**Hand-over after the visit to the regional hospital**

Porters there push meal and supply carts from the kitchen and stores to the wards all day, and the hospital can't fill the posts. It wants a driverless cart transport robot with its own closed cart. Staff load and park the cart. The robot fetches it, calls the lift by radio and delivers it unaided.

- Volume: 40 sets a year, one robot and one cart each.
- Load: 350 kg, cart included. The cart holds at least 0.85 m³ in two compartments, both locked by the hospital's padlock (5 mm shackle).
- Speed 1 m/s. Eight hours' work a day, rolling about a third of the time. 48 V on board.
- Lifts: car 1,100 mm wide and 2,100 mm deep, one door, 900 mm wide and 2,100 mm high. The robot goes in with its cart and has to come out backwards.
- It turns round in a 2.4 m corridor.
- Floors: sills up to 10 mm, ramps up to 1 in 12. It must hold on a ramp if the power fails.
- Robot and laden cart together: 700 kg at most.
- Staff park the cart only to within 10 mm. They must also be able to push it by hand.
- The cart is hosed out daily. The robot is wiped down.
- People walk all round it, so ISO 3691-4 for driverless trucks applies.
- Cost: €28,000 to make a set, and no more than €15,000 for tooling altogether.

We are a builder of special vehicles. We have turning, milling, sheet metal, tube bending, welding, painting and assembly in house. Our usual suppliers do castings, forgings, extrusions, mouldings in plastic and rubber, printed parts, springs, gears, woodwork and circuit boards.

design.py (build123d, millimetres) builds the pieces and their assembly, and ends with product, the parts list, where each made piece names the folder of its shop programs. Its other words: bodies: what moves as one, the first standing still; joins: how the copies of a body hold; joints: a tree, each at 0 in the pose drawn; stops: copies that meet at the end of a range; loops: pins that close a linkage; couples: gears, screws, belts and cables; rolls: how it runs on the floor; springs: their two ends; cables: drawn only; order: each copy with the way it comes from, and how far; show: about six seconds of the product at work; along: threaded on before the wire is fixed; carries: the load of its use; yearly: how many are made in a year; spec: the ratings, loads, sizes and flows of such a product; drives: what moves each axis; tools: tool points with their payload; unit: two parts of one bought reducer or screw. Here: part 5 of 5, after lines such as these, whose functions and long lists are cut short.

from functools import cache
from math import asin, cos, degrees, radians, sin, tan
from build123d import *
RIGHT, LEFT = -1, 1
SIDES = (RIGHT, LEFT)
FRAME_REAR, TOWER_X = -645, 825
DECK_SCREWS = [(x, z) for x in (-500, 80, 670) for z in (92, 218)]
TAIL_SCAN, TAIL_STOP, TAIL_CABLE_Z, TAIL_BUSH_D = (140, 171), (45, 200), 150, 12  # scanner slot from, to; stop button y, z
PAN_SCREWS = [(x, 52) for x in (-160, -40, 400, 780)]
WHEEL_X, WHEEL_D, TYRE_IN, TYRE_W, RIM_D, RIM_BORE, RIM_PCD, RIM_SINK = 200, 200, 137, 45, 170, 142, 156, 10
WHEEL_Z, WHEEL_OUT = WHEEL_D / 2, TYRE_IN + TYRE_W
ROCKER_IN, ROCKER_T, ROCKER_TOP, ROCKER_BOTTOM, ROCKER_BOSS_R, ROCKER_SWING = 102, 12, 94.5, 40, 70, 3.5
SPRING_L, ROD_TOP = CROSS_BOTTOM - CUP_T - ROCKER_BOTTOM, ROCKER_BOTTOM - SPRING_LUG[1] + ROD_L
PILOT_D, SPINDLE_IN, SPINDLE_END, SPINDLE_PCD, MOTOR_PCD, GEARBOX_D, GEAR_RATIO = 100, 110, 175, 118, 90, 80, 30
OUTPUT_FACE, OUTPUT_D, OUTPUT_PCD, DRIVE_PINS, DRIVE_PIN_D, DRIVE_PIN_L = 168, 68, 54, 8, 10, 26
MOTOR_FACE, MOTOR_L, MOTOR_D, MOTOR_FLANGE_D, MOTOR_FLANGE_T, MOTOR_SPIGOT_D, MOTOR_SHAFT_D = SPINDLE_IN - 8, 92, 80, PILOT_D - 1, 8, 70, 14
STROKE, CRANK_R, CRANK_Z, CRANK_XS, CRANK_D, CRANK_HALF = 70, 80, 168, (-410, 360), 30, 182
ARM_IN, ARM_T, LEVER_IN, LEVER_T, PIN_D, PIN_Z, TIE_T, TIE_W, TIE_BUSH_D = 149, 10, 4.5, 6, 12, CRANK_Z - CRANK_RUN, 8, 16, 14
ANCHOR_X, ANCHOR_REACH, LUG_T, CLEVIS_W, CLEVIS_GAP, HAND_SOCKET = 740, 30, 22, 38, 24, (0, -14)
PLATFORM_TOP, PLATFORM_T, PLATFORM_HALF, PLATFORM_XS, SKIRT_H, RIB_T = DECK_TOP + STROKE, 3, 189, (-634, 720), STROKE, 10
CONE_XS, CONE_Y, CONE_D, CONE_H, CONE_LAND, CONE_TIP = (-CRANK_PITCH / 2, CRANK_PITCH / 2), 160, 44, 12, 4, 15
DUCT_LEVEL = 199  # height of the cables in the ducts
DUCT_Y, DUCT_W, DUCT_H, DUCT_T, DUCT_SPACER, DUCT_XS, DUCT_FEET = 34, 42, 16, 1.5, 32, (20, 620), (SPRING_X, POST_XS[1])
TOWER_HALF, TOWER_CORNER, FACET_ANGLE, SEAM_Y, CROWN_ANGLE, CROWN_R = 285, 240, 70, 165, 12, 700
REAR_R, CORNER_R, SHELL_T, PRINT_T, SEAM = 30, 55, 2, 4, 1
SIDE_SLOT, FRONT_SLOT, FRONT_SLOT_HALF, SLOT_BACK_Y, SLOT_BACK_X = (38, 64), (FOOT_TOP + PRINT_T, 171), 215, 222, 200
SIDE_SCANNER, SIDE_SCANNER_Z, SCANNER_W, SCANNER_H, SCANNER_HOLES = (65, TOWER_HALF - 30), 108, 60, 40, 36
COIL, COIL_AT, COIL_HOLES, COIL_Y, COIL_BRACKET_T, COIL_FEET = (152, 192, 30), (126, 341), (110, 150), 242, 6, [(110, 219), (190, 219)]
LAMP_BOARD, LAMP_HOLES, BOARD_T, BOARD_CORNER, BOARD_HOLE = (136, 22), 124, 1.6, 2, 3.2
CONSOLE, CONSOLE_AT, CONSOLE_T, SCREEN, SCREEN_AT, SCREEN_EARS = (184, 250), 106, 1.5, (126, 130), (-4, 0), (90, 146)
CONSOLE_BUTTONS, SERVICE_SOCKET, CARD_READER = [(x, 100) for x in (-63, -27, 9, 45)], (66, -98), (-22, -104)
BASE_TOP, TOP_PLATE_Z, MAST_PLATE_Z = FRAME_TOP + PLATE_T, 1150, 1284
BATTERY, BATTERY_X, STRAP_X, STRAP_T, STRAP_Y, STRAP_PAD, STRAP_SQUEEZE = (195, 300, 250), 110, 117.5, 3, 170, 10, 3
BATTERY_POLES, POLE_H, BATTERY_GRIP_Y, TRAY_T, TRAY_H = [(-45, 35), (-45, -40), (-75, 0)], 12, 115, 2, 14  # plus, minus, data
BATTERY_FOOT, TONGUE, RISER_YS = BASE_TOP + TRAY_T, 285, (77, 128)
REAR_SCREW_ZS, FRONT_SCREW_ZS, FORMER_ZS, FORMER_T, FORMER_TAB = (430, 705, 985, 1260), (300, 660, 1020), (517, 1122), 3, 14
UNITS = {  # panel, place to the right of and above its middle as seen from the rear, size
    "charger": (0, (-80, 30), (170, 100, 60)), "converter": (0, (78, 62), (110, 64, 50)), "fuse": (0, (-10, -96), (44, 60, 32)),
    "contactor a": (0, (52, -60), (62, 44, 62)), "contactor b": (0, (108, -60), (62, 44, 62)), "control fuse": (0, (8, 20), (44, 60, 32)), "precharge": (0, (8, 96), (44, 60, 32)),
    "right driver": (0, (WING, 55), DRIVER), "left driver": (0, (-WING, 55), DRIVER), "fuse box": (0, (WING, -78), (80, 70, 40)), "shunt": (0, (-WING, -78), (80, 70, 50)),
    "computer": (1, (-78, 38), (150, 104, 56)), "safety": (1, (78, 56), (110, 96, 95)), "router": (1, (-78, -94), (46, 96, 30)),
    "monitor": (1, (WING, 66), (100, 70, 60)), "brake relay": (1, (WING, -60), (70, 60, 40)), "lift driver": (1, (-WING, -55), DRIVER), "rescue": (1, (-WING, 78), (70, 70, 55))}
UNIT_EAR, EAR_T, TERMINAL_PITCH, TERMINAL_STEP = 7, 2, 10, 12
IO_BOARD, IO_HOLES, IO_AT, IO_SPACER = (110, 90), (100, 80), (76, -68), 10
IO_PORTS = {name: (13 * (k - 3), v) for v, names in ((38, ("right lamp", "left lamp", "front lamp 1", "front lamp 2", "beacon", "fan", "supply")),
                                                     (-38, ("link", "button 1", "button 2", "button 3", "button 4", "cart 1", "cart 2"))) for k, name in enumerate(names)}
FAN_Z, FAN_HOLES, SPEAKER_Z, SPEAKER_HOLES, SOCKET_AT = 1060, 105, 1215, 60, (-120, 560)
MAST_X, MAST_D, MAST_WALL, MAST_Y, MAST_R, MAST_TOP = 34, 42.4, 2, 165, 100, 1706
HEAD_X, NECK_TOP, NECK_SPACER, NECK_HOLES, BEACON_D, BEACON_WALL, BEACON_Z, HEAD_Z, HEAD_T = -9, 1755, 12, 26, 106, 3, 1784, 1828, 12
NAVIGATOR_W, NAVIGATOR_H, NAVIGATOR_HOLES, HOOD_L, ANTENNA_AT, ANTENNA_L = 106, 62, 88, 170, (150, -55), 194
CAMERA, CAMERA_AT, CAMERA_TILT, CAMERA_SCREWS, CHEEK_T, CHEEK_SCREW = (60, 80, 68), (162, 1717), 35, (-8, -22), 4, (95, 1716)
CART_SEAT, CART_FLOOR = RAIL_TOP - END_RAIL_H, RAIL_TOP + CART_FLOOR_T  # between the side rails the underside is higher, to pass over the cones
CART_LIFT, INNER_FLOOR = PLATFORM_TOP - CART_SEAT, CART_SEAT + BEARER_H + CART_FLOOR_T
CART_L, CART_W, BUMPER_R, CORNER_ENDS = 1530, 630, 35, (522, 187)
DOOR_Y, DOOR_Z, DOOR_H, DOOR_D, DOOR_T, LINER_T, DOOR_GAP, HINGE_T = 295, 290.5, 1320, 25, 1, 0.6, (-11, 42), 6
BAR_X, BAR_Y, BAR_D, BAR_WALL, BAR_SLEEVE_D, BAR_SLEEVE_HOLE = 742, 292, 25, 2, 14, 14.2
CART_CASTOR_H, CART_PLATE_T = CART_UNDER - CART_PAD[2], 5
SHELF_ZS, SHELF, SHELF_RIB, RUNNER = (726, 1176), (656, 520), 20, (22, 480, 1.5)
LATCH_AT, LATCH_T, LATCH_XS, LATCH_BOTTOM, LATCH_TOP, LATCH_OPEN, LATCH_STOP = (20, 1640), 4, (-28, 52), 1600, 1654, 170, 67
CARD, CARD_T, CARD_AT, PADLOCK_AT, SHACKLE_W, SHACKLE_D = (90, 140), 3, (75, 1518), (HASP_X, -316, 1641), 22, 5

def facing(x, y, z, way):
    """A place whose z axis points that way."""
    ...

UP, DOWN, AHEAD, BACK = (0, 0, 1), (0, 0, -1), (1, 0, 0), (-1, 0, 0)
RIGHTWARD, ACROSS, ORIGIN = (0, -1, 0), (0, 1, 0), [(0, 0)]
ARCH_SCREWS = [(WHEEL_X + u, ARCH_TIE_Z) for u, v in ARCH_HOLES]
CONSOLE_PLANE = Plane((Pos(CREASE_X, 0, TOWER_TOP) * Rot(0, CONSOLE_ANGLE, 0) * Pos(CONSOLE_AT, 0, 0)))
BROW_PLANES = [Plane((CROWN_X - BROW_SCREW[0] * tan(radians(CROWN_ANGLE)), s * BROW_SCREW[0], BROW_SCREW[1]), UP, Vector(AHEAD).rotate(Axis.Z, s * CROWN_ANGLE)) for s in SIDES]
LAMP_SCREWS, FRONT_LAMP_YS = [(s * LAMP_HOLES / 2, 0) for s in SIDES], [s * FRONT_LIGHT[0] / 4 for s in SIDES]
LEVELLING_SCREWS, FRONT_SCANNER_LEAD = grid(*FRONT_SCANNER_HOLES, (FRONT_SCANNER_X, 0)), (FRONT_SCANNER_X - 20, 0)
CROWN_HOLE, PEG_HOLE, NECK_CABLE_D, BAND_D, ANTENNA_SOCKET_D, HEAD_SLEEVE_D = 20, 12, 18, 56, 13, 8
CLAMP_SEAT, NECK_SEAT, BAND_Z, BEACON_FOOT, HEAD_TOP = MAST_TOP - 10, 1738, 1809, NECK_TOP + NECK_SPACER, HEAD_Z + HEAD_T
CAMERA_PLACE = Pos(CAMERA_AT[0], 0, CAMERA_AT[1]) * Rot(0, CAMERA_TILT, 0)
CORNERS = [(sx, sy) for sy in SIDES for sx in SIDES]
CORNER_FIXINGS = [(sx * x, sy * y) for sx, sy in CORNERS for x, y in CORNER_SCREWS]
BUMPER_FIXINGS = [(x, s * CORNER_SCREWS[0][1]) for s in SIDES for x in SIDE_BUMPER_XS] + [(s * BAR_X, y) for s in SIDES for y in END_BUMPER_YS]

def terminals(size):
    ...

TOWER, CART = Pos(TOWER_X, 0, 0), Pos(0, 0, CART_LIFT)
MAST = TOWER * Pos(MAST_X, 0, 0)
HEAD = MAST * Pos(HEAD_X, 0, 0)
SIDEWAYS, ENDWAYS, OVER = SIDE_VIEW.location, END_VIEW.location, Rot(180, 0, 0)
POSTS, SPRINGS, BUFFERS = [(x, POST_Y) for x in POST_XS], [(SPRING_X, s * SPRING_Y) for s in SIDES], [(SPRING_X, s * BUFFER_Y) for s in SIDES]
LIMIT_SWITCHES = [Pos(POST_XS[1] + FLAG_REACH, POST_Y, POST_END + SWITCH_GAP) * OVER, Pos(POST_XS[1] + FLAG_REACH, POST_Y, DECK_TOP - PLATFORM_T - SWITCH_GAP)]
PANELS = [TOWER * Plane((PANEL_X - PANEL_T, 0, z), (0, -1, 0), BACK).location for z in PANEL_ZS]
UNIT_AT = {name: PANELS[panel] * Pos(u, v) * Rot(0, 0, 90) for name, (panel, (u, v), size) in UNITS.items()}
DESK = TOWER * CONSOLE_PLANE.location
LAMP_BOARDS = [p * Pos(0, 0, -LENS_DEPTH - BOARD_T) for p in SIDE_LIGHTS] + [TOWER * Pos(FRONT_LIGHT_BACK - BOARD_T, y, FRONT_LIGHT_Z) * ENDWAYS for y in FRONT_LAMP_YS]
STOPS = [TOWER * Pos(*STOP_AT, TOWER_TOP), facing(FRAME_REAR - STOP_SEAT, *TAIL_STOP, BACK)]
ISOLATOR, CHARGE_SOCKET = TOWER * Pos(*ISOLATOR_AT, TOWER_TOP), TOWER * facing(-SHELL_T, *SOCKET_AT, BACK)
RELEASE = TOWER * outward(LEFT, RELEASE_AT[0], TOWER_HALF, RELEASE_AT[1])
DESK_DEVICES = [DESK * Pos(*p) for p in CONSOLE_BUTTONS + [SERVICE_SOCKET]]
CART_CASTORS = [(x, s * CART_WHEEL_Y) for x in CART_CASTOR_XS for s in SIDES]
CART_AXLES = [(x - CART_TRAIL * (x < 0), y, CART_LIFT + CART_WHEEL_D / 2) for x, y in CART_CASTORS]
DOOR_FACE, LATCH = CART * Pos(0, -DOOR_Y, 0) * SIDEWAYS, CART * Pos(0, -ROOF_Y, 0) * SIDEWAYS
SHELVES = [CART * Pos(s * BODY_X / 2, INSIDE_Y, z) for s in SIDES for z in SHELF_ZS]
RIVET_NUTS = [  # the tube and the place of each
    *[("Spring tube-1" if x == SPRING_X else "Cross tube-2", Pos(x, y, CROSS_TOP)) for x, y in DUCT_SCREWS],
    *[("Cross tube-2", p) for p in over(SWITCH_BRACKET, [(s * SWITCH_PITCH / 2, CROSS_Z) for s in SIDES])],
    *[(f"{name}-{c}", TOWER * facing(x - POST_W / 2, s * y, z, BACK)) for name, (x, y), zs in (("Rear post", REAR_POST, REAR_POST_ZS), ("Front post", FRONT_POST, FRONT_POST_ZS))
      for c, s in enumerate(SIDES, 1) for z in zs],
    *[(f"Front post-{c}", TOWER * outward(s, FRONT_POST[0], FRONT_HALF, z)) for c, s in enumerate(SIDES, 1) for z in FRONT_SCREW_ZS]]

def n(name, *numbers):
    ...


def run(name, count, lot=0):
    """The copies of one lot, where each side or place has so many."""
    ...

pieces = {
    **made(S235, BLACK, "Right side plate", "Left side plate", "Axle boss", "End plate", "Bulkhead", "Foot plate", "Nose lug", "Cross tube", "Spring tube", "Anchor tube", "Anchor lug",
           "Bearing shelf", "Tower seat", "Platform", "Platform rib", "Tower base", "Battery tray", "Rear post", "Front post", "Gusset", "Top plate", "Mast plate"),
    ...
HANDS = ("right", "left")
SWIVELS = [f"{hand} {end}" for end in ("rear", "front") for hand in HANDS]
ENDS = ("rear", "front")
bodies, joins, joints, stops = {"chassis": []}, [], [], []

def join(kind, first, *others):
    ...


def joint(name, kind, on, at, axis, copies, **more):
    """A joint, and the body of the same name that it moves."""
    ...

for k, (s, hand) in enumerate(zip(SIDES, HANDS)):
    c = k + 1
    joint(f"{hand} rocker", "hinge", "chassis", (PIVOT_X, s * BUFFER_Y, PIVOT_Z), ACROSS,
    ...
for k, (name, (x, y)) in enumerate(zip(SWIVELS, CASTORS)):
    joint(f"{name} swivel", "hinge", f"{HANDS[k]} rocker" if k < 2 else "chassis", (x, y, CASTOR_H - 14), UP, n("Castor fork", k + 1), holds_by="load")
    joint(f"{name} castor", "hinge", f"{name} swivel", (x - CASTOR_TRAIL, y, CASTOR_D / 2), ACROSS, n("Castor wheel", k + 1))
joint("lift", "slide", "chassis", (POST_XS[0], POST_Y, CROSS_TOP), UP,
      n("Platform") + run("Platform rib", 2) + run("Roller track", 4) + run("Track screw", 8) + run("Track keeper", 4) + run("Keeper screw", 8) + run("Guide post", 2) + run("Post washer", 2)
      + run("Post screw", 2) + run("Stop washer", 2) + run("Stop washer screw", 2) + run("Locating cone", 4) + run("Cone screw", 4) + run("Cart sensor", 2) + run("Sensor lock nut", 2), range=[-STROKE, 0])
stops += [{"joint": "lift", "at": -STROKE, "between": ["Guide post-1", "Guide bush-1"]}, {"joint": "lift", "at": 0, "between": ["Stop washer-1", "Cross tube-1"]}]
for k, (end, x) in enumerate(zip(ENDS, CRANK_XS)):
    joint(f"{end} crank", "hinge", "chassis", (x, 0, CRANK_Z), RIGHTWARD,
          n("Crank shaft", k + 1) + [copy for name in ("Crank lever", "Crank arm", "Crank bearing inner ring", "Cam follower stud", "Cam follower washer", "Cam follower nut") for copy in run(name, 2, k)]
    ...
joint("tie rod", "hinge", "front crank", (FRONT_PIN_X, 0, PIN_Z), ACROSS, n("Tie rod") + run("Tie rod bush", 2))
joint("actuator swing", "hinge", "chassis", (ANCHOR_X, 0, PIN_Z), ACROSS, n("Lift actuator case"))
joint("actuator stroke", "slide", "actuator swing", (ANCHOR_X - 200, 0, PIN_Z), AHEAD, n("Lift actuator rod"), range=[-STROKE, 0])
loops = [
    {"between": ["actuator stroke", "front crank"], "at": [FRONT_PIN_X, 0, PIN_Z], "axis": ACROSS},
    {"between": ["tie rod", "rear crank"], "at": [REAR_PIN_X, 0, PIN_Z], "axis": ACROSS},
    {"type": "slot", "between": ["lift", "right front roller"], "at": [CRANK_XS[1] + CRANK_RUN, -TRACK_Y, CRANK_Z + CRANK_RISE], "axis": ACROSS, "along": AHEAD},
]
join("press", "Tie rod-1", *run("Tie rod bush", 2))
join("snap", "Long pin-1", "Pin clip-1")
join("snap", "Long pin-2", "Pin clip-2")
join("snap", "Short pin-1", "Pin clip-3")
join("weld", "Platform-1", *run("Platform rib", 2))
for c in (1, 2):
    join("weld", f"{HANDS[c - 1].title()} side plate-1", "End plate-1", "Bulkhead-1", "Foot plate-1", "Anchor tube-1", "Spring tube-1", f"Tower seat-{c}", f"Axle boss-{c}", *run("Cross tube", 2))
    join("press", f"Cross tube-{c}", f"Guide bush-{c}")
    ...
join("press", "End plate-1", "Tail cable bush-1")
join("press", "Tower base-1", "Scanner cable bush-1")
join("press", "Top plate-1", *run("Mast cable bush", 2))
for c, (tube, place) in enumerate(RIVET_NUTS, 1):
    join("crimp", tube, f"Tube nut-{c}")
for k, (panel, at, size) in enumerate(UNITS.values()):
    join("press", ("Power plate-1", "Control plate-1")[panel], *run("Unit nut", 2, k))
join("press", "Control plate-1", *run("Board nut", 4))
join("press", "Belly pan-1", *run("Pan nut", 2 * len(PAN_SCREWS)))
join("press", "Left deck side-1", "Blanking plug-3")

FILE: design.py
join("clamp", "Bulkhead-1", "Edge trim-1")
join("weld", "Foot plate-1", "Bulkhead-1", *run("Nose lug", 2))
join("weld", "Tower base-1", "Battery tray-1")
join("weld", "Anchor tube-1", "Anchor lug-1")
join("glue", "Top cap-1", "Front lens-1", "Console plate-1")
join("glue", "Console plate-1", "Card reader-1")
join("glue", "Battery strap-1", "Battery pad-1")
join("weld", "Mast hoop-1", *run("Mast plug", 2))
join("clamp", "Mast hoop-1", "Lower mast clamp-1", "Upper mast clamp-1")
join("press", "Mast head-1", "Antenna socket-1", *run("Threaded insert", 4))  # they are melted in with a hot tip
join("glue", "Beacon base-1", "Beacon light band-1")

# Cart
CART_PIECES = {"Cart side rail": 2, "Cart end rail": 2, "Cart bearer": 1, "Slotted bearer": 1, "Cart castor pad": 4, "Cart floor": 1, "Cart inner floor": 1, "Cart walls": 1, "Cart roof": 1,
               "Cart partition": 1, "Cart shelf": 4, "Shelf rib": 4, "Shelf runner": 8, "Door sill": 2, "Door post": 1, "Door rest": 2, "Door collar": 4, "Push bar": 4, "Tube insert": 8, "Bar screw": 8,
               "Bar sleeve": 8, "Corner bumper": 8, "Side bumper": 2, "End bumper": 2, "Bumper screw": 2 * len(CORNER_FIXINGS) + len(BUMPER_FIXINGS), "Cart swivel plate": 2, "Cart fixed fork": 2,
               "Cart castor screw, thread lock": 16, "Latch screw": 1, "Latch shim": 1, "Latch wave washer": 1, "Latch pin": 1, "Latch block": 1, "Latch stop screw": 1, "Latch stop nut": 1,
               "Bar screw cap": 4, "Padlock staple": 1, "Card holder": 1, "Route card": 1}
joint("cart", "slide", "lift", (0, 0, PLATFORM_TOP), UP, [c for name, count in CART_PIECES.items() for c in run(name, count)], range=[0, CART_SEAT + CONE_H], lifts_off=True, comes_out=True)
for c, (hand, (x, y)) in enumerate(zip(HANDS, CART_CASTORS), 1):  # with the direction lock released they turn all round, once the cart is off the deck
    joint(f"{hand} cart swivel", "hinge", "cart", (x, y, CART_LIFT + CART_CASTOR_H - 12), UP, n("Cart swivel fork", c), after={"cart": CART_SEAT + CONE_H}, holds_by="load")
for k, (name, at) in enumerate(zip(SWIVELS, CART_AXLES)):
    wheel = f"Cart {'swivel' if k < 2 else 'fixed'} wheel-{k % 2 + 1}"
    joint(f"{name} cart wheel", "hinge", f"{HANDS[k]} cart swivel" if k < 2 else "cart", at, ACROSS, [wheel], **({"holds_by": [f"Cart swivel fork-{k + 1}", wheel]} if k < 2 else {}))
    join("weld", f"Cart castor pad-{k + 1}", f"Cart side rail-{k % 2 + 1}")
    join("weld", f"Push bar-{k + 1}", *n("Tube insert", k + 1, k + 5))
    join("press", f"Bar screw-{k + 5}", f"Bar screw cap-{k + 1}")
    join("weld", f"Cart shelf-{k + 1}", f"Shelf rib-{k + 1}")
    join("rests", f"Cart shelf-{k + 1}", *run("Shelf runner", 2, k))
    join("weld", f"Shelf runner-{2 * k + 1}", "Cart partition-1")
    join("weld", f"Shelf runner-{2 * k + 2}", "Cart walls-1")
# The padlock hangs by its bow in both tabs. Its body is pulled down off the removable shackle, which is then unhooked by a quarter turn and a pull
UNLOCKED, SHACKLE_CENTRE = {"padlock": 300, "shackle.turn": 90, "shackle.slide": 60}, (CART * Pos(*PADLOCK_AT) * Pos(0, 0, -SHACKLE_W / 2)).position
joint("shackle", "turn-slide", "cart", SHACKLE_CENTRE, BACK, n("Padlock shackle"), about=RIGHTWARD, range={"turn": [0, 90], "slide": [0, 60]}, comes_out=True, slack=True,
      after={"padlock": 300, "shackle.turn": 90})
joint("padlock", "slide", "shackle", (CART * Pos(*PADLOCK_AT)).position, DOWN, n("Padlock body"), range=[0, 300], comes_out=True, holds_by=["Padlock body-1", "Padlock shackle-1"])
joint("latch", "hinge", "cart", (LATCH * Pos(*LATCH_AT)).position, ACROSS, n("Door latch"), range=[0, LATCH_OPEN], after=UNLOCKED, holds_by=["Latch wave washer-1", "Door latch-1"])
stops += [{"joint": "latch", "at": 0, "between": ["Door latch-1", "Padlock staple-1"]}, {"joint": "latch", "at": LATCH_OPEN, "between": ["Door latch-1", "Latch stop screw-1"]}]
for k, (s, end) in enumerate(zip(SIDES, ENDS)):
    joint(f"{end} door", "hinge", "cart", (s * BAR_X, -BAR_Y, CART_LIFT + DOOR_Z), (0, 0, s), n(f"{end.title()} door") + n(f"{end.title()} liner") + run("Hinge arm", 2, k) + n("Door catch", k + 1),
          range=[0, (266, 170)[k]], after={**UNLOCKED, "latch": LATCH_OPEN}, holds_by="hand")
    join("weld", f"{end.title()} door-1", f"{end.title()} liner-1", f"Door catch-{k + 1}", *run("Hinge arm", 2, k))
    join("weld", f"Cart side rail-{k + 1}", *run("Cart end rail", 2), "Cart bearer-1", "Slotted bearer-1", "Cart floor-1")
    join("weld", f"Door sill-{k + 1}", "Cart walls-1", "Door post-1")
join("weld", "Cart walls-1", "Cart floor-1", "Cart inner floor-1", "Cart roof-1", "Cart partition-1", "Card holder-1")
join("weld", "Cart partition-1", "Cart inner floor-1", "Cart roof-1", "Door post-1")
join("weld", "Cart inner floor-1", "Cart floor-1", "Cart bearer-1", "Slotted bearer-1", "Door post-1")
join("weld", "Cart floor-1", *run("Door rest", 2))
join("weld", "Cart roof-1", "Padlock staple-1", "Latch block-1", "Door post-1")
join("weld", "Door post-1", "Latch block-1")
join("glue", "Card holder-1", "Route card-1")


# ---------------------------------------------------------------- order of assembly

def put(copies, way=None, travel=60):
    return {"put": copies, **({"from": list(way), "travel": travel} if way else {})}


def led(copies, *moves):
    return {"put": copies, "path": list(moves)}


def group(name, *steps):
    return {"group": name, "steps": list(steps)}


def each_side(name, count=1, travel=40, inward=False):
    return [put(run(name, count, k), (0, -s if inward else s, 0), travel) for k, s in enumerate(SIDES)]


def nut_steps(tubes, *ways):
    return [put([f"Tube nut-{c}" for c, (tube, p) in enumerate(RIVET_NUTS, 1) if tubes in tube and Plane(p).z_dir == Vector(way)], way, 30) for way in ways]


def rocker_steps(k):
    c, hand, out, inside = k + 1, HANDS[k], (0, SIDES[k], 0), (0, -SIDES[k], 0)
    bearings = [n("Wheel bearing inner ring", b) + n("Wheel bearing outer ring", b) for b in (2 * c - 1, 2 * c)]
    return [
        group(f"{hand} hub", put(n("Wheel hub", c)), put(n("Hub seal", c), inside), put(bearings[0], out), put(n("Bearing spacer", c), out), put(n("Inner spacer", c), out), put(bearings[1], out)),
        group(f"{hand} cap", put(n("Hub cap", c)), put(run("Coupling bush", DRIVE_PINS, k), inside), put(n("Blanking plug", c), out)),
        group(f"{hand} gearbox", put(n("Gearbox housing", c) + n("Gearbox input", c) + n("Gearbox output", c)), put(run("Drive pin", DRIVE_PINS, k), out)),
        group(f"{hand} rim", put(n("Wheel rim", c)), put(n("Tyre", c), out)),
        group(f"{hand} rocker", put(n("Rocker arm", c)), put(n("Pivot tube", c), out, 80), put(n("Rocker box", c), inside), put(n("Castor pad", c) + n("Spring lug", c), DOWN),
              put(n("Pivot bush", 2 * c - 1), out), put(n("Pivot bush", 2 * c), inside), put(n("Spindle", c), out), put(run("Spindle screw", 6, k), inside), put([f"@{hand} hub"], out),
              put(n("Spindle circlip", c), out), put([f"@{hand} gearbox"], inside, 130),
              put(n("Drive motor stator", c) + n("Drive motor rotor", c) + n("Drive brake", c) + n("Drive encoder", c), inside), put(run("Motor screw", 6, k), inside, 100),
              put([f"@{hand} cap"], out), put(run("Hub cap screw", 6, k), out), put([f"@{hand} rim"], out), put(run("Rim screw", 6, k), out), *castor_steps(c),
              put(n("Spring rod", c), UP), put(n("Spring spigot", c), UP, 180), put(n("Rod nut", c), UP, 180), put(n("Rocker spring", c), UP, 180))]


def castor_steps(c):
    return [put(n("Castor plate", c) + n("Castor fork", c) + n("Castor wheel", c), DOWN, 130),
            *[led(run("Castor screw", 2, 2 * c - 2 + k), (0, 0, -14.3), (0, s * 16, 0), (0, 0, -120)) for k, s in enumerate(SIDES)]]

def crank_steps(k):
    steps, blocks = [put(n("Crank shaft", k + 1))], []
    for c, s in enumerate(SIDES, 2 * k + 1):
        out, inside = (0, s, 0), (0, -s, 0)
        blocks.append(group(f"block {c}", put(n("Bearing block", c)), put(n("Crank bearing inner ring", c) + n("Crank bearing outer ring", c), inside)))
        steps += [put(n("Crank lever", c), out, 190), put(n("Crank arm", c), out), put(n("Cam follower stud", c) + n("Cam follower roller", c), inside), put(n("Cam follower washer", c), out, 30),
                  put(n("Cam follower nut", c), out, 30), put([f"@block {c}"], out)]
    return [*blocks, group(f"{ENDS[k]} crank", *steps)]


def sensor_steps(sensor, nut, face, way, travel):
    return [group(f"sensor {nut}", put([sensor]), put(n("Sensor lock nut", nut), face)), put([f"@sensor {nut}"], way, travel)]


def plate_steps(k, name, units, *more):
    numbers = [2 * i + j for i, key in enumerate(UNITS) if UNITS[key][0] == k for j in (1, 2)]
    return [group(name.lower(), put(n(name)), put(n("Unit nut", *numbers), AHEAD), put(units, BACK), put(n("Unit screw", *numbers), BACK, 100), *more),
            led([f"@{name.lower()}"], (-12, 0, 0), (0, 560, 0)), put(run("Plate screw", 4, k), BACK, 230)]


def shell_steps(k):
    hand, inside = HANDS[k], (0, -SIDES[k], 0)
    release = [put(n("Brake release switch"), ACROSS), put(n("Ring nut", 10), inside)] if SIDES[k] == LEFT else []
    return [group(f"{hand} shell", put(n(f"{hand.title()} shell")), put(run("Shell former", 2, k), inside, 130), put(n("Side lens", k + 1), inside, 130), put(n("Lamp board", k + 1), inside, 130),
                  put(run("Lamp board screw", 2, k), inside, 130), *release),
            put([f"@{hand} shell"], (0, SIDES[k], 0), 200), put(run("Former screw", 2, k), BACK, 230)]


def shelf_steps(k):
    """A shelf goes through its door with its inner end raised."""
    s, (x, y, z) = SIDES[k // 2], SHELVES[k].position
    return [group(f"shelf {k + 1}", put(n("Cart shelf", k + 1)), put(n("Shelf rib", k + 1), DOWN)),
            {**led([f"@shelf {k + 1}"], (-s * 35, 0, 0), (0, -600, 0)), "turn": {"at": [x + s * SHELF[0] / 2, y, z], "axis": [0, s, 0], "angle": 36}}]


def door_steps(k):
    """A door comes in from the side, and slides its catch behind the latch."""
    end = ENDS[k]
    return [group(f"{end} door", put(n(f"{end.title()} door")), put(n(f"{end.title()} liner"), ACROSS), put(n("Hinge arm", 2 * k + 1), DOWN), put(n("Hinge arm", 2 * k + 2) + n("Door catch", k + 1), UP),
                  put([f"@bar {k + 1}"], UP, 1400), put(n("Door collar", k + 1), DOWN), put(n("Door collar", k + 3), UP)),
            led([f"@{end} door"], (SIDES[k] * 45, 0, 0), (0, -80, 0))]


FRONT_DESK, BEHIND_DESK = tuple(CONSOLE_PLANE.z_dir), tuple(-CONSOLE_PLANE.z_dir)
order = [
    # chassis
    put(n("Right side plate")), put(n("End plate") + n("Bulkhead") + run("Cross tube", 2) + n("Spring tube") + n("Anchor tube") + n("Bearing shelf", 1, 3) + n("Axle boss"), ACROSS),
    put(n("Tower seat"), ACROSS), put(n("Left side plate"), ACROSS), put(n("Axle boss", 2), RIGHTWARD),
    put(n("Bearing shelf", 2, 4) + n("Tower seat", 2), UP, 100), put(n("Anchor lug"), UP, 160), put(n("Foot plate"), DOWN, 100), put(run("Nose lug", 2), UP, 100),
    put(run("Guide bush", 2), UP, 120), *nut_steps("tube", UP, AHEAD), put(run("Buffer nut", 2) + run("Spring cup", 2), DOWN, 100), put(run("Rocker buffer", 2), DOWN, 100),
    led(n("Edge trim"), (0, 0, 12), (40, 0, 0)),
    put(n("Safety scanner", 3) + n("Safety scanner window", 3), BACK), put(run("End plate screw", 2) + n("Tail cable bush"), AHEAD, 30),
    group("tail", put(n("Tail cover")), put(n("Emergency stop", 2) + n("Emergency stop button", 2), BACK), put(n("Ring nut", 8), AHEAD, 80)),
    put(["@tail"], BACK, 80), put(run("Tail screw", 4), AHEAD, 30),
    # lift and running gear
    *crank_steps(0), *crank_steps(1), put(["@rear crank", "@front crank"], UP, 160), put(run("Block screw", 8), UP, 100),
    group("tie rod", put(n("Tie rod")), put(run("Tie rod bush", 2), ACROSS)), put(["@tie rod"], DOWN, 80),
    put(n("Lift actuator case") + n("Lift actuator rod"), DOWN, 100), put(run("Long pin", 2) + n("Short pin"), RIGHTWARD, 45), put(run("Pin clip", 3), DOWN, 80),
    *rocker_steps(0), *rocker_steps(1), put(["@right rocker", "@left rocker"], DOWN, 200), put(run("Axle collar", 2), DOWN), put(n("Rocker axle"), RIGHTWARD, 400),
    *each_side("Axle washer"), *each_side("Axle screw"), put(run("Collar set screw", 2), DOWN), put(run("Rebound buffer", 2), UP), put(n("Rod nut", 3, 4), UP),
    put(run("Arch tie", 2), DOWN), *each_side("Arch screw", len(ARCH_SCREWS)),
    *castor_steps(3), *castor_steps(4),
    put(n("Switch bracket"), UP, 200), put(run("Switch bracket screw", 2), AHEAD, 20),
    led(n("Lift limit switch", 2), (0, 0, -25), (40, 0, 0)), put(n("Sensor lock nut", 4), UP, 30),
    group("sensor 3", put(n("Lift limit switch", 1)), put(n("Sensor lock nut", 3), DOWN)), led(["@sensor 3"], (0, 0, 10), (40, 0, 0)),
    put(run("Duct spacer", 4), UP, 80), put(run("Cable duct", 2), UP), put(run("Duct screw", 4), UP), put(n("Deck lid"), UP), put(run("Deck lid screw", 2), BACK, 130),
    group("platform", put(n("Platform")), put(run("Platform rib", 2), DOWN, 80), *[step for c in (1, 2) for step in sensor_steps(f"Cart sensor-{c}", c, UP, DOWN, 80)],
          put(run("Roller track", 4), DOWN, 130), put(run("Track screw", 8), UP),
          put(run("Guide post", 2), DOWN, 80), put(run("Post washer", 2), UP), put(run("Post screw", 2), UP), put(run("Locating cone", 4), UP), put(run("Cone screw", 4), UP)),
    put(["@platform"], UP, 130), put(run("Track keeper", 4), DOWN, 180), put(run("Keeper screw", 8), DOWN, 180), put(run("Stop washer", 2), DOWN, 100), put(run("Stop washer screw", 2), DOWN, 100),
    group("pan", put(n("Belly pan")), *each_side("Pan nut", len(PAN_SCREWS), inward=True)), put(["@pan"], DOWN), *each_side("Pan screw", len(PAN_SCREWS)),
    put(n("Right deck side"), RIGHTWARD), put(n("Left deck side"), ACROSS), *each_side("Deck side screw", len(DECK_SCREWS)), put(n("Blanking plug", 3), ACROSS),
    # foot of the tower
    put(run("Spacer block", 2), DOWN, 100), put(n("Right foot cover"), RIGHTWARD, 130), put(n("Left foot cover"), ACROSS, 130), put(run("Foot cover screw", 4), UP, 100),
    *[put(n("Safety scanner", c) + n("Safety scanner window", c), (0, s, 0), 70) for c, s in enumerate(SIDES, 1)], put(run("Spacer block screw", 4), UP, 120),
    group("coil", put(n("Coil bracket")), put(n("Charging coil"), RIGHTWARD), put(run("Coil screw", 4), ACROSS), put(run("Cover spacer", 4), RIGHTWARD)),
    put(["@coil"], UP, 100), put(run("Coil bracket screw", 2), UP, 350),
    # tower
    group("tower frame", put(n("Tower base")), put(run("Rear post", 2) + run("Front post", 2), UP), put(run("Gusset", 2) + n("Battery tray"), UP, 1100), put(n("Top plate"), UP, 150),
          put(n("Mast plate"), UP), *nut_steps("post", BACK, RIGHTWARD, ACROSS), put(run("Levelling screw", 4) + n("Scanner cable bush"), UP), put(run("Levelling nut", 4), DOWN),
          put(n("Front safety scanner"), DOWN), put(run("Scanner nut", 4), DOWN)),
    put(["@tower frame"], UP, 260), put(run("Tower screw", 8), UP, 30), put(n("Nose cover"), AHEAD, 140), put(run("Nose screw", 2), AHEAD, 140),
    *plate_steps(0, "Power plate", n("Charging rectifier") + n("Voltage converter") + n("Main fuse") + n("Control fuse") + run("Safety contactor", 2) + n("Precharge relay")
                 + n("Fuse box") + n("Shunt regulator") + run("Motor driver", 2)),
    *plate_steps(1, "Control plate", n("Computer") + n("Safety controller") + n("Router") + n("Drive monitor") + n("Brake relay") + n("Rescue battery") + n("Motor driver", 3),
                 put(run("Board nut", 4), AHEAD), put(run("Board spacer", 4), BACK), put(n("Interface board"), BACK, 100), put(run("Board screw", 4), BACK, 100)),
    put(n("Front panel"), AHEAD, 100), *each_side("Front panel screw", len(FRONT_SCREW_ZS)), *shell_steps(0), *shell_steps(1),
    led(n("Battery"), (0, 0, 15), (-62, 0, 0), (0, 0, 60), (-160, 0, 0)), group("strap", put(n("Battery strap")), put(n("Battery pad"), DOWN, 270)),
    led(["@strap"], (0, 0, 20), (-30, 0, 0), (0, 0, 50), (-110, 0, 0)), put(run("Strap screw", 2), UP, 30),
    put(n("Charging cover"), RIGHTWARD), put(run("Charging cover screw", 4), RIGHTWARD),
    group("top cap", put(n("Top cap")), put(n("Front lens"), AHEAD), put(n("Lamp board", 3, 4), BACK, 30), put(run("Lamp board screw", 4, 1), BACK, 20), put(n("Console plate"), FRONT_DESK),
          put(n("Touch panel"), BEHIND_DESK, 200), put(run("Touch panel screw", 4), BEHIND_DESK, 200), put(n("Card reader") + run("Push button", 4) + n("Service socket"), FRONT_DESK),
          put(n("Ring nut", 3, 4, 5, 6, 7), BEHIND_DESK), put(n("Emergency stop") + n("Emergency stop button"), UP), put(n("Battery isolator"), UP), put(n("Ring nut", 1, 2), DOWN)),
    put(["@top cap"], UP, 220), put(run("Top cap screw", 4), UP, 70), *[put(n("Brow screw", c), plane.z_dir) for c, plane in enumerate(BROW_PLANES, 1)],
    # mast
    group("head tray", put(n("Mast head")), put(run("Threaded insert", 4) + run("Head sleeve", 4) + n("Antenna socket"), DOWN), put(n("Navigation scanner") + n("Navigation scanner window") + n("Navigation scanner lid"), UP),
          put(run("Head screw", 4), DOWN), put(n("Antenna"), DOWN)),
    group("head", put(n("Upper mast clamp")), put(run("Neck spacer", 4), UP), put(n("Beacon base"), UP), put(n("Beacon light band"), UP), put(n("Beacon ring"), UP),
          *each_side("Camera cheek"), *each_side("Cheek screw"), put(n("Depth camera") + n("Depth camera window"), AHEAD), *each_side("Tilt screw", 2),
          put(["@head tray"], UP, 200), put(run("Neck screw", 4), DOWN, 140)),
    group("mast", put(n("Mast hoop")), put(run("Mast plug", 2), DOWN), put(["@head"], UP, 110), put(n("Lower mast clamp"), DOWN), put(run("Mast clamp screw", 4), DOWN)),
    put(["@mast"], UP, 200), put(run("Mast screw", 4), DOWN, 30), put(run("Mast cable bush", 2), DOWN, 30),
    group("rear panel", put(n("Rear panel")), put(n("Fan") + n("Speaker"), AHEAD), put(run("Fan screw", 4) + run("Speaker screw", 4) + n("Charging socket"), BACK),
          put(run("Vent nut", 8) + n("Ring nut", 9), AHEAD)),
    put(["@rear panel"], BACK), put(run("Rear panel screw", 8), BACK), put(run("Cart buffer", 2), BACK), put(run("Cart buffer screw", 4), BACK),
    # cart
    *[group(f"bar {c}", put(n("Push bar", c)), put(n("Tube insert", c), DOWN), put(n("Tube insert", c + 4), UP)) for c in (1, 2, 3, 4)],
    group("cart", put(n("Cart side rail")), put(run("Cart end rail", 2) + n("Cart bearer") + n("Slotted bearer"), ACROSS), put(n("Cart side rail", 2), ACROSS), put(run("Cart castor pad", 4), DOWN),
          put(n("Cart floor"), UP), put(n("Cart inner floor"), UP), put(n("Cart walls"), UP), put(n("Cart partition"), UP, 1400),
          *[led(n("Shelf runner", *numbers), (way * 60, 0, 0), (0, -600, 0)) for way, numbers in ((1, (2, 4, 5, 7)), (-1, (1, 3, 6, 8)))],
          put(n("Door post"), RIGHTWARD), put(run("Door sill", 2), UP), put(n("Latch block"), RIGHTWARD), put(n("Cart roof"), UP), *[step for k in range(len(SHELVES)) for step in shelf_steps(k)],
          put(n("Latch stop screw"), RIGHTWARD), led(n("Latch stop nut"), (0, 10, 0), (0, 0, -80), (0, -80, 0)),
          put(n("Padlock staple") + run("Door rest", 2), RIGHTWARD), put(n("Card holder"), AHEAD), put(n("Route card"), AHEAD),
          *[put(n(name), RIGHTWARD) for name in ("Latch shim", "Door latch", "Latch wave washer", "Latch pin")], led(n("Latch screw"), (0, 30, 0), (100, 0, -100), (0, -150, 0)),
          *[step for c, (sx, sy) in enumerate(2 * CORNERS, 1) for step in (group(f"corner {c}", put(n("Corner bumper", c)), put(n("Bar sleeve", c), UP)), put([f"@corner {c}"], (0, sy, 0), 140))],
          *each_side("Side bumper", travel=140), put(run("End bumper", 2), DOWN),
          *[led([f"Bumper screw-{c}" for c, (x, y) in enumerate(CORNER_FIXINGS + BUMPER_FIXINGS, 1) if s * y > 0], (0, 0, 25), (0, s * 200, 0)) for s in SIDES],
          put(run("Bumper screw", CART_PIECES["Bumper screw"])[-len(CORNER_FIXINGS):], UP),
          *[step for k in (0, 1) for step in door_steps(k)], put(["@bar 3", "@bar 4"], ACROSS), put(run("Bar screw", 4), DOWN), put(run("Bar screw", 4, 1), UP), put(run("Bar screw cap", 4), UP),
          *[put(n("Cart swivel plate", c) + n("Cart swivel fork", c) + n("Cart swivel wheel", c), DOWN) for c in (1, 2)],
          *[put(n("Cart fixed fork", c) + n("Cart fixed wheel", c), DOWN) for c in (1, 2)], put(run("Cart castor screw, thread lock", 16), DOWN, 250),
          {**put(n("Padlock shackle"), BACK), "turn": {"at": list(SHACKLE_CENTRE), "axis": RIGHTWARD, "angle": 90}}, put(n("Padlock body"), DOWN)),
    put(["@cart"], UP, 300),
]

# ---------------------------------------------------------------- cables

def cable(d, finish, *legs, on="chassis", moving=0):
    """Runs through the corners of its legs with bends of three and a half diameters; its first corners ride on a moving body."""
    points = [p for leg in legs for p in leg]
    corners, through = [Vector(*p[:3]) for p in points], []
    for k, corner in enumerate(corners):
        ways = [(b - a).normalized() for a, b in zip(corners[max(k - 1, 0):k + 1], corners[max(k - 1, 0) + 1:k + 2])]
        reach = max((*points[k][3:], 3.5 * d)) * tan(radians(ways[0].get_angle(ways[-1])) / 2)
        for way, sign in zip(ways, (-1, 1)):
            through.append([on if k < moving else "chassis", [round(v, 2) for v in corner + way * sign * reach], [round(v, 3) for v in way]])
    return {"d": d, "finish": f"{finish} rubber", "through": through}


def lead(place, length, *at):
    """From a point of a place, straight out along its z axis."""
    return [tuple((place * Pos(*at) * Pos(0, 0, z)).position) for z in (0, length)]


def tower(*points):
    return [(TOWER_X + u, *rest) for u, *rest in points]


def backward(place, layer, *at):
    """From a terminal on an electronics plate back to a wiring layer."""
    x, y, z = (place * Pos(*at)).position
    return [(x, y, z), (TOWER_X + layer, y, z)]


def port(name, k, layer):
    if name == "board":
        return backward(PANELS[1] * Pos(*IO_AT, IO_SPACER + BOARD_T), layer, *IO_PORTS[k])
    size = UNITS[name][2]
    return backward(UNIT_AT[name], layer, *terminals(size)[k], size[2] - TERMINAL_STEP)


def into(name, k, layer):
    return port(name, k, layer)[::-1]


def link(d, finish, first, second, layer):
    return cable(d, finish, port(*first, layer), into(*second, layer))


def pole(k, layer_z, shift=0):
    return lead(TOWER * Pos(BATTERY_X, shift, BATTERY_FOOT + BATTERY[2] + POLE_H), layer_z - BATTERY_FOOT - BATTERY[2] - POLE_H, *BATTERY_POLES[k])


def to_tower(y, lane, layer):
    """From the deck, under the platform's skirt, through the bulkhead and up in front of the battery."""
    return [(700, y, 140), (770, y, 140), (810, y, 168), *tower((60, y, 168), (170, lane, 190), (226, lane, 190), (226, lane, 508), (layer, lane, 508))]


def by_duct(x, y, lane, layer):
    return [(x, y, DUCT_LEVEL), (DUCT_XS[1] + 18, y, DUCT_LEVEL), *to_tower(y, lane, layer)]


def down_from(legs, layer, y):
    """From the top cap through the window of the top plate."""
    return [*legs, *tower((layer, y, TOP_PLATE_Z + 12), (layer, y, TOP_PLATE_Z - 30))]


def down_mast(side, u, y, layer):
    return tower((MAST_X + u, side * y, MAST_TOP), (MAST_X + u, side * (MAST_Y + y), MAST_TOP, MAST_R), (MAST_X + u, side * (MAST_Y + y), TOP_PLATE_Z - 35), (layer, side * (MAST_Y - 25), TOP_PLATE_Z - 90))


def rocker_cables(k):
    """Each leaves its motor upward, runs back toward the pivot and turns into a duct."""
    s, hand, layer = SIDES[k], HANDS[k], 6 * k
    runs = ((8, "orange", 70, MOTOR_D / 2, 172, 104, -10, 47, 113.5, (f"{hand} driver", 0, 128 - layer)), (4, "black", 28, 31, 162, 108, -25, 38.5, 107, ("brake relay", k, 108 - layer)),
            (4, "green", 17.5, 22, 156, 114, -32, 33.5, 102, (f"{hand} driver", 1, 118 - layer)), (4, "yellow", 12.5, 22, 150, 120, -39, 28.5, 97, ("monitor", 1 + k, 92 - layer)))
    return [cable(d, finish, [(WHEEL_X, s * y, WHEEL_Z + r), (WHEEL_X, s * y, z), (200 - out, s * out, 188 if d > 4 else 170), (x, s * out, DUCT_LEVEL)], by_duct(x, s * duct, s * lane, end[2]), into(*end),
                  on=f"{hand} rocker", moving=2) for d, finish, y, r, z, out, x, duct, lane, end in runs]


DRIVERS = ("right driver", "left driver", "lift driver")
# Rails
#   48 V, 60 A: battery > main fuse > isolator > contactors A and B > fuse box, whose minus bar goes back to the battery. The precharge relay fills the drivers through its resistor before B closes.
#   48 V, 30 A, four times: fuse box > right, left and lift driver (25 A, 50 A peak each; none draws more than 25 A from the rail) and the shunt regulator, which burns what the motors feed back when the battery can't take it.
#   48 V, 25 A: receiver coil or charging socket > rectifier > the fuse box's separate 32 A way > main fuse, and back from the minus pole.
#   24 V, 10 A: converter, fed ahead of the contactors through the control fuse > computer, safety controller, router, interface board (2 A), the drivers' logic, brake relay and rescue battery.
# Each wheel's motor (18 A, 36 A peak) hangs on its driver, its brake (0.5 A) on the brake relay; its encoder has one cable to the driver and one to the drive monitor.
# The lift driver runs the actuator (5 A) and its Hall encoder by one cable, and reads both limit switches. The drivers keep their counts through a stop, on their 24 V.
# The computer reaches the drivers by CAN, and feeds and reads the navigation scanner, depth camera, touch panel, card reader, service socket and speaker by one multicore cable each.
# The safety controller feeds and reads the four safety scanners, both stop buttons and the drive monitor, and holds in both contactors. The monitor has a torque-off line to each of the three drivers,
# and works the brake relay and the precharge relay; it chooses the scanners' fields by speed and direction, and holds 0.3 m/s in reverse and in tight turns. The fourth push button resets it.
# A scanner's field ramps the wheels down, then takes the torque off and drops the brakes; a stop button opens the contactors as well.
# The key switch puts the rescue battery on both brakes and locks the torque off, so that a dead robot can be pushed, whatever fuse has blown.
# All cables but the single 48 V cores carry both leads. They end in plugs or terminals, and are tied to ducts and frame with a service loop at each cover; plugs, ties and loops are left out
# The interface board switches the four lamp boards, the beacon and the fan, and reads the four push buttons and both cart sensors.
cables = [
    cable(7, "red", pole(0, 534), into("fuse", 0, 110)[1:]),
    cable(7, "red", down_from(lead(ISOLATOR * OVER, 50, 0, -4, 40), 62, -56), into("fuse", 3, 62)),
    cable(7, "red", down_from(lead(ISOLATOR * OVER, 50, 0, 4, 40), 62, -66), into("contactor a", 5, 62)),
    link(7, "red", ("contactor a", 0), ("contactor b", 5), 125),
    link(7, "red", ("contactor b", 0), ("fuse box", 0), 120), cable(7, "black", pole(1, 535, -4), into("fuse box", 1, 100)),
    link(4, "red", ("contactor b", 4), ("precharge", 0), 136), link(4, "red", ("precharge", 3), ("contactor b", 1), 130),
    *[link(7, "grey", ("fuse box", 2 + k), (name, 2), 110 - 10 * k) for k, name in enumerate((*DRIVERS, "shunt"))],
    link(6, "red", ("charger", 0), ("fuse box", 6), 72), link(6, "red", ("fuse box", 7), ("fuse", 1), 140),
    cable(6, "black", pole(1, 570, 4), into("charger", 1, 65)),
    link(6, "red", ("contactor a", 4), ("control fuse", 0), 135), link(4, "red", ("control fuse", 3), ("converter", 0), 150),
    link(4, "black", ("charger", 2), ("converter", 1), 126),
    cable(9, "orange", tower((COIL_AT[0], -COIL_Y, COIL_AT[1]), (COIL_AT[0], -200, COIL_AT[1]), (COIL_AT[0], -200, 540), (95, -60, 700)), into("charger", 10, 95)),
    cable(8, "black", lead(CHARGE_SOCKET * OVER, 40, 0, 0, 40), into("charger", 6, 78)),
    cable(4, "violet", pole(2, 600), into("computer", 0, 70)),
    link(5, "grey", ("converter", 10), ("computer", 1), 112), link(5, "grey", ("converter", 9), ("safety", 0), 104),
    link(4, "grey", ("converter", 8), ("router", 0), 132), link(5, "grey", ("converter", 7), ("board", "supply"), 140),
    link(5, "green", ("computer", 2), ("router", 3), 130), link(5, "green", ("router", 2), ("safety", 1), 96), link(4, "grey", ("computer", 3), ("board", "link"), 138),
    link(4, "yellow", ("safety", 2), ("contactor a", 2), 88), link(4, "yellow", ("safety", 3), ("contactor b", 2), 81),
    *[link(4, "grey", ("converter", 6 - k), (name, 3), 84 - 6 * k) for k, name in enumerate((*DRIVERS, "brake relay", "rescue"))],
    *[link(5, "violet", first, second, layer) for first, second, layer in ((("computer", 4), ("lift driver", 5), 130), (("lift driver", 6), ("left driver", 5), 140), (("left driver", 6), ("right driver", 5), 58))],
    link(5, "yellow", ("safety", 4), ("monitor", 0), 100), *[link(4, "yellow", ("monitor", 3 + k), (name, 4), 66 - 6 * k) for k, name in enumerate(DRIVERS)],
    link(4, "yellow", ("monitor", 6), ("brake relay", 2), 136), link(4, "yellow", ("monitor", 7), ("precharge", 1), 76),
    cable(3, "yellow", down_from(lead(DESK_DEVICES[3] * OVER, 30, 5, 0, 40), 110, 60), into("monitor", 8, 110)),
    cable(4, "grey", lead(RELEASE * OVER, 30, 4, 0, 40), into("rescue", 6, 104)), cable(4, "grey", lead(RELEASE * OVER, 45, -4, 0, 40), into("brake relay", 4, 96)),
    # deck
    *rocker_cables(0), *rocker_cables(1),
    cable(7, "orange", [(ANCHOR_X - 60, 62, PIN_Z + 28), (ANCHOR_X - 60, 62, 152)], to_tower(62, 123, 106)[1:], into("lift driver", 0, 106), on="actuator swing", moving=2),
    *[cable(4, "black", lead(p * OVER, 24, 0, 0, 28), [(645, y, 140)], to_tower(y, lane, layer), into("lift driver", 7 + k, layer))
      for k, (p, y, lane, layer) in enumerate(zip(LIMIT_SWITCHES, (-64, -58), (-124, -119.5), (46, 52)))],
    cable(4, "yellow", lead(STOPS[1] * OVER, 14, 0, 0, 42), [(FRAME_REAR - 9, TAIL_STOP[0], TAIL_CABLE_Z), (-600, TAIL_STOP[0], TAIL_CABLE_Z), (-460, 35, 143), (-380, 35, 143), (-320, 23.5, 170), (-70, 23.5, 170)],
          by_duct(-20, 23.5, 92, 56), into("safety", 5, 56)),
    cable(5, "yellow", [(FRAME_REAR, 0, TAIL_SCAN[0] - SCANNER_H / 2), (-610, 0, TAIL_SCAN[0] - SCANNER_H / 2), (-560, 25, 143), (-380, 25, 143), (-320, 18, 170), (-70, 18, 170)],
          by_duct(-20, 18, 86.5, 48), into("safety", 6, 48)),
    *[cable(4, "black", lead(Pos(x, 0, PLATFORM_TOP - 1) * OVER, 16, 0, 0, 28), way, into("board", name, way[-1][0] - TOWER_X), on="lift", moving=2)
      for x, way, name in ((CONE_XS[0], [(-300, 0, 200), (-250, -20, 170), (-70, -20, 170), *by_duct(-20, -20, -86, 146)], "cart 1"),
                           (CONE_XS[1], [(470, 0, 200), (520, 0, 166), (640, 0, 166), *to_tower(0, 81, 140)], "cart 2"))],
    # foot and tower
    cable(5, "yellow", tower((*FRONT_SCANNER_LEAD, FRONT_SLOT[1] + PRINT_T + 38.5), (*FRONT_SCANNER_LEAD, 508), (88, 0, 508)), into("safety", 7, 88)),
    *[cable(4, "yellow", tower((SIDE_SCANNER[0], s * SIDE_SCANNER[1], SIDE_SCANNER_Z), (SIDE_SCANNER[0], s * SIDE_SCANNER[1], 154), (SIDE_SCANNER[0], s * 226, 154), (SIDE_SCANNER[0], s * 226, 560),
                               (42, s * 150, 900)), into("safety", k, 42)) for s, k in zip(SIDES, (8, 9))],
    cable(4, "yellow", down_from(lead(STOPS[0] * OVER, 60, 0, 0, 42), 66, -10), into("safety", 10, 66)),
    *[cable(3, "grey", down_from(lead(p * OVER, 30, 0, 0, 40), 80 + 8 * k, 90 - 5 * k), into("board", f"button {k + 1}", 80 + 8 * k)) for k, p in enumerate(DESK_DEVICES[:-1])],
    cable(4, "grey", down_from(lead(DESK_DEVICES[-1] * OVER, 40, 0, 0, 40), 140, -60), into("computer", 14, 108)),
    cable(6, "grey", down_from(lead(DESK * Pos(*SCREEN_AT) * OVER, 40, 0, 0, 30), 125, 30), into("computer", 13, 125)),
    cable(3, "grey", down_from(lead(DESK * Pos(*CARD_READER) * OVER, 50), 100, -40), into("computer", 12, 100)),
    cable(3, "grey", down_from(tower((32, 0, SPEAKER_Z), (72, 0, SPEAKER_Z)), 72, 15), into("computer", 11, 72)),
    *[cable(3, "black", lead(p * OVER, TOWER_HALF - 115), tower((104 + 6 * k, s * 100, TOP_PLATE_Z - 30)), into("board", f"{hand} lamp", 104 + 6 * k))
      for k, (p, s, hand) in enumerate(zip(LAMP_BOARDS, SIDES, HANDS))],
    *[cable(3, "black", lead(p * OVER, 90), tower((92 + 6 * k, y, TOP_PLATE_Z - 50)), into("board", f"front lamp {k + 1}", 92 + 6 * k)) for k, (p, y) in enumerate(zip(LAMP_BOARDS[2:], FRONT_LAMP_YS))],
    cable(3, "black", tower((12, -60, FAN_Z - 30), (12, -100, FAN_Z - 30)), into("board", "fan", 36)),
    # mast
    cable(6, "green", lead(HEAD * OVER, 60, -2, -3, -HEAD_TOP), down_mast(LEFT, -3, -2, 84), into("computer", 10, 84)),
    cable(4, "green", lead(MAST * CAMERA_PLACE * facing(-CAMERA[0] / 2, 0, -5, BACK), 12), tower((MAST_X + 4, 0, NECK_SEAT + 2)), down_mast(LEFT, 4, 2, 92), into("computer", 9, 92)),
    cable(3, "black", lead(HEAD * facing(BAND_D / 2, 0, BAND_Z, BACK), 24), down_mast(RIGHT, -3, 2, 76), into("board", "beacon", 76)),
    cable(3, "black", lead(HEAD * Pos(*ANTENNA_AT, HEAD_TOP), 13), [tuple((HEAD * Pos(*p)).position) for p in ((100, -3, HEAD_TOP + 13), (80, 0, HEAD_TOP + 13), (56, 0, HEAD_TOP - 3), (2, 0, HEAD_TOP - 3), (4, 4, BEACON_Z))],
          down_mast(RIGHT, 1, -2, 68), into("router", 1, 68)),
]

product = {
    "name": "Hospital cart transport robot",
    "yearly": 40,
    "pieces": pieces,
    "bodies": bodies,
    "joins": joins,
    "joints": joints,
    "stops": stops,
    "loops": loops,
    "couples": [{"follows": f"{hand} rotor", "drive": f"{hand} wheel", "ratio": GEAR_RATIO, "between": [f"Gearbox input-{c}", f"Gearbox output-{c}"], "unit": True} for c, hand in enumerate(HANDS, 1)],
    "drives": [*[{"joint": f"{hand} wheel", "by": [f"Drive motor stator-{c}", f"Drive motor rotor-{c}"], "rated": 64, "peak": 129, "speed": 573, "brake": True} for c, hand in enumerate(HANDS, 1)],
               {"joint": "lift", "by": ["Lift actuator case-1", "Lift actuator rod-1"], "rated": 5650, "peak": 6300, "speed": 10}],
    "springs": [{"copy": f"Rocker spring-{c}", "from": [f"{hand} rocker", [*at, ROCKER_BOTTOM]], "to": ["chassis", [*at, ROCKER_BOTTOM + SPRING_L]]} for c, (hand, at) in enumerate(zip(HANDS, SPRINGS), 1)],
    "tools": [{"on": "Cart partition-1", "at": [0, 0, 950], "payload_kg": 350}],  # what the platform lifts: a cart with all its load, at its centre of mass
    "rolls": {"along": AHEAD, "wheels": [[f"{hand} wheel", f"Tyre-{c}"] for c, hand in enumerate(HANDS, 1)] + [[f"{name} castor", f"Castor wheel-{c}"] for c, name in enumerate(SWIVELS, 1)]},
    "carries": [{"on": n("Cart inner floor") + run("Cart shelf", 4), "newtons": 2400}],  # a full cart of 350 kg, less the empty one that is drawn
    "spec": {"size": [1895, CART_W, 1957], "grams": 310000, "volts": 48, "run_hours": 8,  # the mass is an estimate: 200 kg of robot, 110 kg of cart
             "work": [{"drive": "actuator stroke", "by": "motor", "out": "lift", "travel": STROKE, "newtons": 3450, "rated": 6800}]},
    "cables": cables,
    "order": order,
    "show": [{"move": {"roll": 600}, "seconds": 2}, {"move": {"lift": -STROKE, "cart": STROKE - CART_LIFT}, "seconds": 1.5}, {"move": {"lift": 0, "cart": 0}, "seconds": 1.5}, {"move": {"roll": 0}, "seconds": 2}],
}
